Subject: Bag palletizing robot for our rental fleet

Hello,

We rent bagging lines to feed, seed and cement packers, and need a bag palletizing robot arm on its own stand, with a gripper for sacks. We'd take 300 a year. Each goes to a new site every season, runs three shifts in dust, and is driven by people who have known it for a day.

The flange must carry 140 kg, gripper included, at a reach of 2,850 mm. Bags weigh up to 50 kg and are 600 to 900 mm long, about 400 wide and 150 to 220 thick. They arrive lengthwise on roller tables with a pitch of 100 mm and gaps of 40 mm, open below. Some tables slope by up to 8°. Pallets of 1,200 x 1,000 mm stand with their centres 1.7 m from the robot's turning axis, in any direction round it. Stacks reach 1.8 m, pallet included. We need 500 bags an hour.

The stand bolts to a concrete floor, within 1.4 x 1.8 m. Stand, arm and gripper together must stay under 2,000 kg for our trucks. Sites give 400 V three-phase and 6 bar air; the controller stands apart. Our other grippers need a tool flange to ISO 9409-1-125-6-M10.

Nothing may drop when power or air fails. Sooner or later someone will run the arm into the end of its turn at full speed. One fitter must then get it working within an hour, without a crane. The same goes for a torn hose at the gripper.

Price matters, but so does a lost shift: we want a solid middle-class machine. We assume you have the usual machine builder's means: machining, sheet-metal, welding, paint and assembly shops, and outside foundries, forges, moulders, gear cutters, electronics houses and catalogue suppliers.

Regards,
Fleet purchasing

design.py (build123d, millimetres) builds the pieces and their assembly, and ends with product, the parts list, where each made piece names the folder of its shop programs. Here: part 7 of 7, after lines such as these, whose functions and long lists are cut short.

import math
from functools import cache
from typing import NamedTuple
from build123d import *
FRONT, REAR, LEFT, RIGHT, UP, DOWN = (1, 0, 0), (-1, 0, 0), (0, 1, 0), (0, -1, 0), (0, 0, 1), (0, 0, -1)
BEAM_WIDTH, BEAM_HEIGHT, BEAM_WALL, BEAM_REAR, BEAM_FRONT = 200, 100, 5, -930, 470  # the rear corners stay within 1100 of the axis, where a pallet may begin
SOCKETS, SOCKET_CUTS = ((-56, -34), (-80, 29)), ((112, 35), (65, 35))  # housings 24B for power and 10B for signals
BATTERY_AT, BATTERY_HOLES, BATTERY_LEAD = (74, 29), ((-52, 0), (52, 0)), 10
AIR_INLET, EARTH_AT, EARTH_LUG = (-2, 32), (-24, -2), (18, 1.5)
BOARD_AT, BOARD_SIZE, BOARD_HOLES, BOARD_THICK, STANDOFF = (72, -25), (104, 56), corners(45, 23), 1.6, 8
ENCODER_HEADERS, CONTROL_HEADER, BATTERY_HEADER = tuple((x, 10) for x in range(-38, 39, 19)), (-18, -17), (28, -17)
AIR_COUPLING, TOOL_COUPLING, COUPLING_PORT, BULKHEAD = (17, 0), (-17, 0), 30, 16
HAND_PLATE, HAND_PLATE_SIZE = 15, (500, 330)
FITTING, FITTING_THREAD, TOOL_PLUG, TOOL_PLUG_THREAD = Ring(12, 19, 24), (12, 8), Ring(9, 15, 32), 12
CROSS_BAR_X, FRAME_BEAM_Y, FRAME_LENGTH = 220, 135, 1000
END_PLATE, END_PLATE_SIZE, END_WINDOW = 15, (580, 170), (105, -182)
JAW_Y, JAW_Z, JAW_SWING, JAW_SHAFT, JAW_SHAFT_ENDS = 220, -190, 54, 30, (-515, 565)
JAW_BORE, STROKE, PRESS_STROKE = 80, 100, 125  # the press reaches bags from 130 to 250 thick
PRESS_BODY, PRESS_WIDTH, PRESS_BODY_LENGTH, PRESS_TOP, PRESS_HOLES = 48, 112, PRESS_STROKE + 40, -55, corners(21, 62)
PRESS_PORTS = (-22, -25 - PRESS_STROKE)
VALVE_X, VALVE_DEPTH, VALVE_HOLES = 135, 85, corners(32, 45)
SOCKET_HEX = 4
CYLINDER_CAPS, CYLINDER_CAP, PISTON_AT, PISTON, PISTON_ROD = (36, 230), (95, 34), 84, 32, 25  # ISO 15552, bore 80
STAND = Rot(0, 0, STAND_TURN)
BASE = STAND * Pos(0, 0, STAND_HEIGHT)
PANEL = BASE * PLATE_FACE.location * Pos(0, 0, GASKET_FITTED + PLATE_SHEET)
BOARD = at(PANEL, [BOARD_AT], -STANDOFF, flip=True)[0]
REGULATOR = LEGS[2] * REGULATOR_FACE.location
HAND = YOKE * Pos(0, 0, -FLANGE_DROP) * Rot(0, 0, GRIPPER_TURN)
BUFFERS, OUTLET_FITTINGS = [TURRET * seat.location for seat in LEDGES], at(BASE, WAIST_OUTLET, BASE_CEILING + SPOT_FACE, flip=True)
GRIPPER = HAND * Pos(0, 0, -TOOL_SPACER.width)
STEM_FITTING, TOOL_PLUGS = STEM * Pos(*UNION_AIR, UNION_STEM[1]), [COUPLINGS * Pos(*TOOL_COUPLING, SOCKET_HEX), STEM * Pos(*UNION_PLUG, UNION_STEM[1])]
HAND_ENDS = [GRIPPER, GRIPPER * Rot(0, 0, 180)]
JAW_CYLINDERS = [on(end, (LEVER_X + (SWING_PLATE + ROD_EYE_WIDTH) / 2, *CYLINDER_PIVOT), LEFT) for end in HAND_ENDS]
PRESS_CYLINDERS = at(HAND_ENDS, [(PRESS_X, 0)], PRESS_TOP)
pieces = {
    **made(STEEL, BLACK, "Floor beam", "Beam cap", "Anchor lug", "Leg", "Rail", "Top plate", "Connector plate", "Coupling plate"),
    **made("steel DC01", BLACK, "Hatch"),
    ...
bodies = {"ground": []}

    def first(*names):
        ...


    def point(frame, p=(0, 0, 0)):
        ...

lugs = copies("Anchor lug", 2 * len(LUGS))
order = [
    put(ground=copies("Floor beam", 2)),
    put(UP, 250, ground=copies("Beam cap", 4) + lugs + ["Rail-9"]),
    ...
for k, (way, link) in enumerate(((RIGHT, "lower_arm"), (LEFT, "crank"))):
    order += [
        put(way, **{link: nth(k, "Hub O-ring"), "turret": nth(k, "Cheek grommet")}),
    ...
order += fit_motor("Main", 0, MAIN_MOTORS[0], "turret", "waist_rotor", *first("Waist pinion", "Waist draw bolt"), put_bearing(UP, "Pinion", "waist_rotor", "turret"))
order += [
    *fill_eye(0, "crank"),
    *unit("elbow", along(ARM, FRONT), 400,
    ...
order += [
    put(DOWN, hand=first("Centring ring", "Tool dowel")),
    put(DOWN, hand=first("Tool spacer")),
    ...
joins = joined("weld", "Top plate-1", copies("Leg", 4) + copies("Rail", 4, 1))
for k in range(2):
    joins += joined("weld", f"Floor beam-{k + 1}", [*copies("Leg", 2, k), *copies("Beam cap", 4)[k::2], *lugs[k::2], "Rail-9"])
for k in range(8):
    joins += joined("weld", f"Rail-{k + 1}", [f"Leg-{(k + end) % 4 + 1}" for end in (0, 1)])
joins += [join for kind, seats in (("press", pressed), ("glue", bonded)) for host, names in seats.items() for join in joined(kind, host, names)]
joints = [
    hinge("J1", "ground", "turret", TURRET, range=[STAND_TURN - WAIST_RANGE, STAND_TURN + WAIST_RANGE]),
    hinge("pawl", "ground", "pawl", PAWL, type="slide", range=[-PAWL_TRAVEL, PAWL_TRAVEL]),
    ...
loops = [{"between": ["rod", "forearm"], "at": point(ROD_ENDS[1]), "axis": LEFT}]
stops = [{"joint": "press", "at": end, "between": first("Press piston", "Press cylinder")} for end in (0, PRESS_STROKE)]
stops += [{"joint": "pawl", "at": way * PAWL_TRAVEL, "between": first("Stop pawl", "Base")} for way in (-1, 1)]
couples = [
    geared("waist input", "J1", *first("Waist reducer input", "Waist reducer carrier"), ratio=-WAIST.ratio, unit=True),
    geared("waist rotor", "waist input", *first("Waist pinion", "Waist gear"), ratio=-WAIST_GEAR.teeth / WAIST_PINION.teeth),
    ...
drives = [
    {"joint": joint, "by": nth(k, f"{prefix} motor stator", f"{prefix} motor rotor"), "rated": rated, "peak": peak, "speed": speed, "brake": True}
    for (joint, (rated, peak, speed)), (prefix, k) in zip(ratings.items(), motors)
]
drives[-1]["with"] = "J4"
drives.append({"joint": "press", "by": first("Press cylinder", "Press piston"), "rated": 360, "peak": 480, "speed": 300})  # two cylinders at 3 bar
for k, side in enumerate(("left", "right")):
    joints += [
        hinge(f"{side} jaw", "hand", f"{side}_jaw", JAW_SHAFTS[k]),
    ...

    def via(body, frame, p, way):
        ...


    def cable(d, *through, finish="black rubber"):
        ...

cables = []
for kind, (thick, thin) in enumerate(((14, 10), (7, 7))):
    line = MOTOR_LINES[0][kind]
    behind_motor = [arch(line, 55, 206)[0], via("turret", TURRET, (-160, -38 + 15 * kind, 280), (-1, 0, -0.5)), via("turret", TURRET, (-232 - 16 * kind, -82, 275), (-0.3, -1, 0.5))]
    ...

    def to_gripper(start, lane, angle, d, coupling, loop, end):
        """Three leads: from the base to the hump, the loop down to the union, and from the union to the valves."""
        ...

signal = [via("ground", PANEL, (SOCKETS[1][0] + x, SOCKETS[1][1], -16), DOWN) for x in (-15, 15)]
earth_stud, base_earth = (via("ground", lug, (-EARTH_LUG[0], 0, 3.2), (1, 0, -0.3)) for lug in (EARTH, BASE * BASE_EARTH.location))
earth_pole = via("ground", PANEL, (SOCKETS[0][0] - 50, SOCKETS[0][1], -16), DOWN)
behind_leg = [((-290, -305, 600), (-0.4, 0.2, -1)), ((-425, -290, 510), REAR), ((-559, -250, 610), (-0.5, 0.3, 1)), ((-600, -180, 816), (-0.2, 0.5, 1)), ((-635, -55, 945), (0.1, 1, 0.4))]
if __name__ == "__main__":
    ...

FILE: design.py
    to_air_main = [((-345, -535, 690), REAR), ((-425, -480, 640), (0, 0.4, -1)), ((-407, -453, 490), (0.1, 0, -1)), ((-381, -453, 255), (0.15, 0, -1))]
    to_air_main += [((x, -490, BEAM_HEIGHT + 6), FRONT) for x in (-200, BEAM_FRONT)]
    cables += [
        *to_gripper(via("ground", PANEL, (*AIR_INLET, -18), DOWN), 5, 133, 12, (AIR_COUPLING, -18, 22), [(-10, 190, 0.6, 1), (72, 244, 1, -0.4)], (STEM_FITTING, FITTING.width)),
        *to_gripper(signal[0], 4, 167, 9, (TOOL_COUPLING, -14, SOCKET_HEX + TOOL_PLUG.width), [(-14, 156, 1, 1), (48, 180, 1, -0.5)], (TOOL_PLUGS[1], TOOL_PLUG.width)),
        cable(7, signal[1], via("ground", PANEL, (-10, -5, -70), FRONT), via("ground", BOARD, (*CONTROL_HEADER, BOARD_THICK), DOWN)),
        cable(8, via("ground", PANEL, (*SOCKETS[1], -16), DOWN), via("ground", PANEL, (SOCKETS[1][0], 2, -45), RIGHT), via("ground", PANEL, (SOCKETS[1][0], SOCKETS[0][1] + 11, -16), UP)),
        cable(3, via("ground", PANEL, (*BATTERY_AT, 0), DOWN), via("ground", PANEL, (85, 0, -32), (1, -1, 0)), via("ground", BOARD, (*BATTERY_HEADER, BOARD_THICK), DOWN)),
        cable(5, earth_pole, via("ground", PANEL, (-70, 0, -60), (1, 1, 0)), via("ground", PANEL, (-30, 32, -26), UP), earth_stud, finish="green rubber"),
        cable(5, earth_pole, via("ground", BASE, (-290, 65, 100), FRONT), base_earth, finish="green rubber"),
        cable(12, via("ground", OUTLET_FITTINGS[0], (0, 0, FITTING.width), UP), via("ground", OUTLET_FITTINGS[1], (0, 0, FITTING.width), DOWN), finish="white plastic"),
        cable(12, via("ground", REGULATOR, (14, 0, 43), FRONT), *(via("ground", STAND, *station) for station in behind_leg), via("ground", PANEL, (*AIR_INLET, 22), DOWN), finish="#b9b6ad plastic"),
        cable(12, via("ground", REGULATOR, (-80, 0, 45), REAR), *(via("ground", STAND, *station) for station in to_air_main), finish="#c8703c plastic"),
    ]

    for k, (end, cylinder, press) in enumerate(zip(HAND_ENDS, JAW_CYLINDERS, PRESS_CYLINDERS)):
        x = 40 + VALVE_X * (-1) ** k
        for d, y, z, drop, lane in ((8, -46, CYLINDER_CAPS[0] + 17, 30, -30), (8, 46, CYLINDER_CAPS[1] + 17, 30, 22), (3, -34, 190, 4, 0)):
            window = [via("hand", end, (FRAME_LENGTH / 2 + out, lane - END_WINDOW[0], END_WINDOW[1] - 14), FRONT) for out in (-70, END_PLATE)]
            port = via(("left", "right")[k] + "_cylinder", cylinder, (0, CYLINDER_CAP[0] / 2 + drop, z), RIGHT)
            cables.append(cable(d, via("hand", end, (x, y, -80), FRONT), via("hand", end, (CROSS_BAR_X + 40, y, -80), FRONT), *window, port))
        cables += [cable(6, via("hand", end, (x - 2, y, -115), FRONT), via("hand", press, (-PRESS_BODY / 2 - 12, 0, z), FRONT)) for y, z in zip((-26, 26), PRESS_PORTS)]

    def move(seconds, waist, lean, dip, turn, grip, press):
        return {"move": {"J1": waist, "J2": lean, "J3": dip, "J4": -dip, "J5": turn, "left grip": grip, "right grip": grip, "press": press}, "seconds": seconds}

    product = {
        "name": "Five-axis bag palletizing robot with stand and finger gripper",
        "yearly": 300,
        "pieces": pieces,
        "bodies": bodies,
        "joins": joins,
        "joints": joints,
        "loops": loops,
        "stops": stops,
        "couples": couples,
        "followers": [{"joint": "pawl", "between": first("Stop pawl", "Stop pin"), "pushed": True}],
        "drives": drives,
        "tools": [{"on": "Tool flange-1", "at": point(HAND), "payload_kg": 140}],
        # The controller, in a cabinet of its own, holds the five servo stages and the two-channel stop circuit, which cuts their power and lets the brakes close.
        # It has the mains breaker and the fuses of the 24 V rails. The cell's fence and gate switch keep people from the linkage and the jaws.
        # 400 V from the servo stages, power socket: J1 to J3 20 A (60 peak) on 70 A poles and 6 mm2, J4 and J5 7 A (20 peak) on 40 A poles and 1.5 mm2; one cable to each power plug.
        # Earth, power socket: a wire each to the connector plate and the base, and a core in each motor cable.
        # 24 V 6 A from the brake outputs, signal socket: a lead to the back of the power socket, and from there one pair in each motor cable.
        # 5 V 3 A and encoder data, signal socket: to the encoder board and its fuse, and from there one cable to each encoder plug.
        # Winding temperature: inside each motor the encoder reads a sensor and sends it with its data; at 140 deg C, or without data, the stage trips and the brake closes.
        # 4.5 V 0.2 mA, only while the 5 V is off: battery box to the board, through a fuse and a blocking diode. The controller reads the cells' voltage, and warns at 3.6 V.
        # 24 V 1 A from the I/O card, signal socket: the tool cable to the tool socket, the plugged loop to the slip ring, a lead to the valve block, and from there to both reed switches.
        # 6 bar from the works' main: filter regulator, shut-off valve, air inlet, hose through the arm, hose union, loop, rotary union, valve block, two hoses to each cylinder; the press gets 3 bar.
        # Without power the valves stay as they are, and without air the check valve keeps the jaws shut; when it leaks, the cylinders' end locks do.
        # For work in the cell the shut-off valve is locked, and the bleed valve behind the check valve empties the cylinders until the gauge beside it shows nothing.
        # Through J1 all cables are torsion-rated robot cables with PUR jackets, for +-360 degrees a metre, and the hose is polyurethane of the same rating.
        # Only the base's clamps and the waist grommet hold them; between these they are neither tied nor sleeved, so that each can turn and draw on its loop.
        "cables": cables,
        "order": order,
        "show": [
            move(1, 0, 22, 20, 18, 0, 0),
            move(0.6, 0, 22, 20, 18, STROKE, PRESS_STROKE),
            move(1, -30, 0, -5, 40, STROKE, PRESS_STROKE),
            move(1.4, -85, 18, 36, 105, STROKE, PRESS_STROKE),
            move(0.6, -85, 18, 36, 105, 0, 0),
            move(0.9, -60, -5, 0, 70, 0, 0),
            move(1, 0, 0, 0, 0, 0, 0),
        ],
        "stands": False,
        "mounted": lugs,
        "spec": {
            "grams": 1_600_000,
            "volts": 400,
            "mates": [["Tool flange-1", "PCD 125"]],
            "loads": [{"on": "Hand plate-1", "newtons": 2750, "way": DOWN, "at": point(GRIPPER, (0, 0, -HAND_PLATE))}],  # the payload at 2 g
            # Half a 50 kg bag at 2 g. Shut, a jaw holds 340 N m; a swing of J1 at full speed and reach asks 290.
            "work": [{"drive": "left grip", "by": "fluid", "out": "left jaw", "travel": JAW_SWING, "newtons": 50_000, "rated": 2710}],
            # From the inlet on, the air runs in hoses and bought units
            "flows": [{"of": "air", "bar": 6, "in": point(PANEL, (*AIR_INLET, 20)), "out": point(PANEL, (*AIR_INLET, -16)), "bore": 8}],
        },
    }
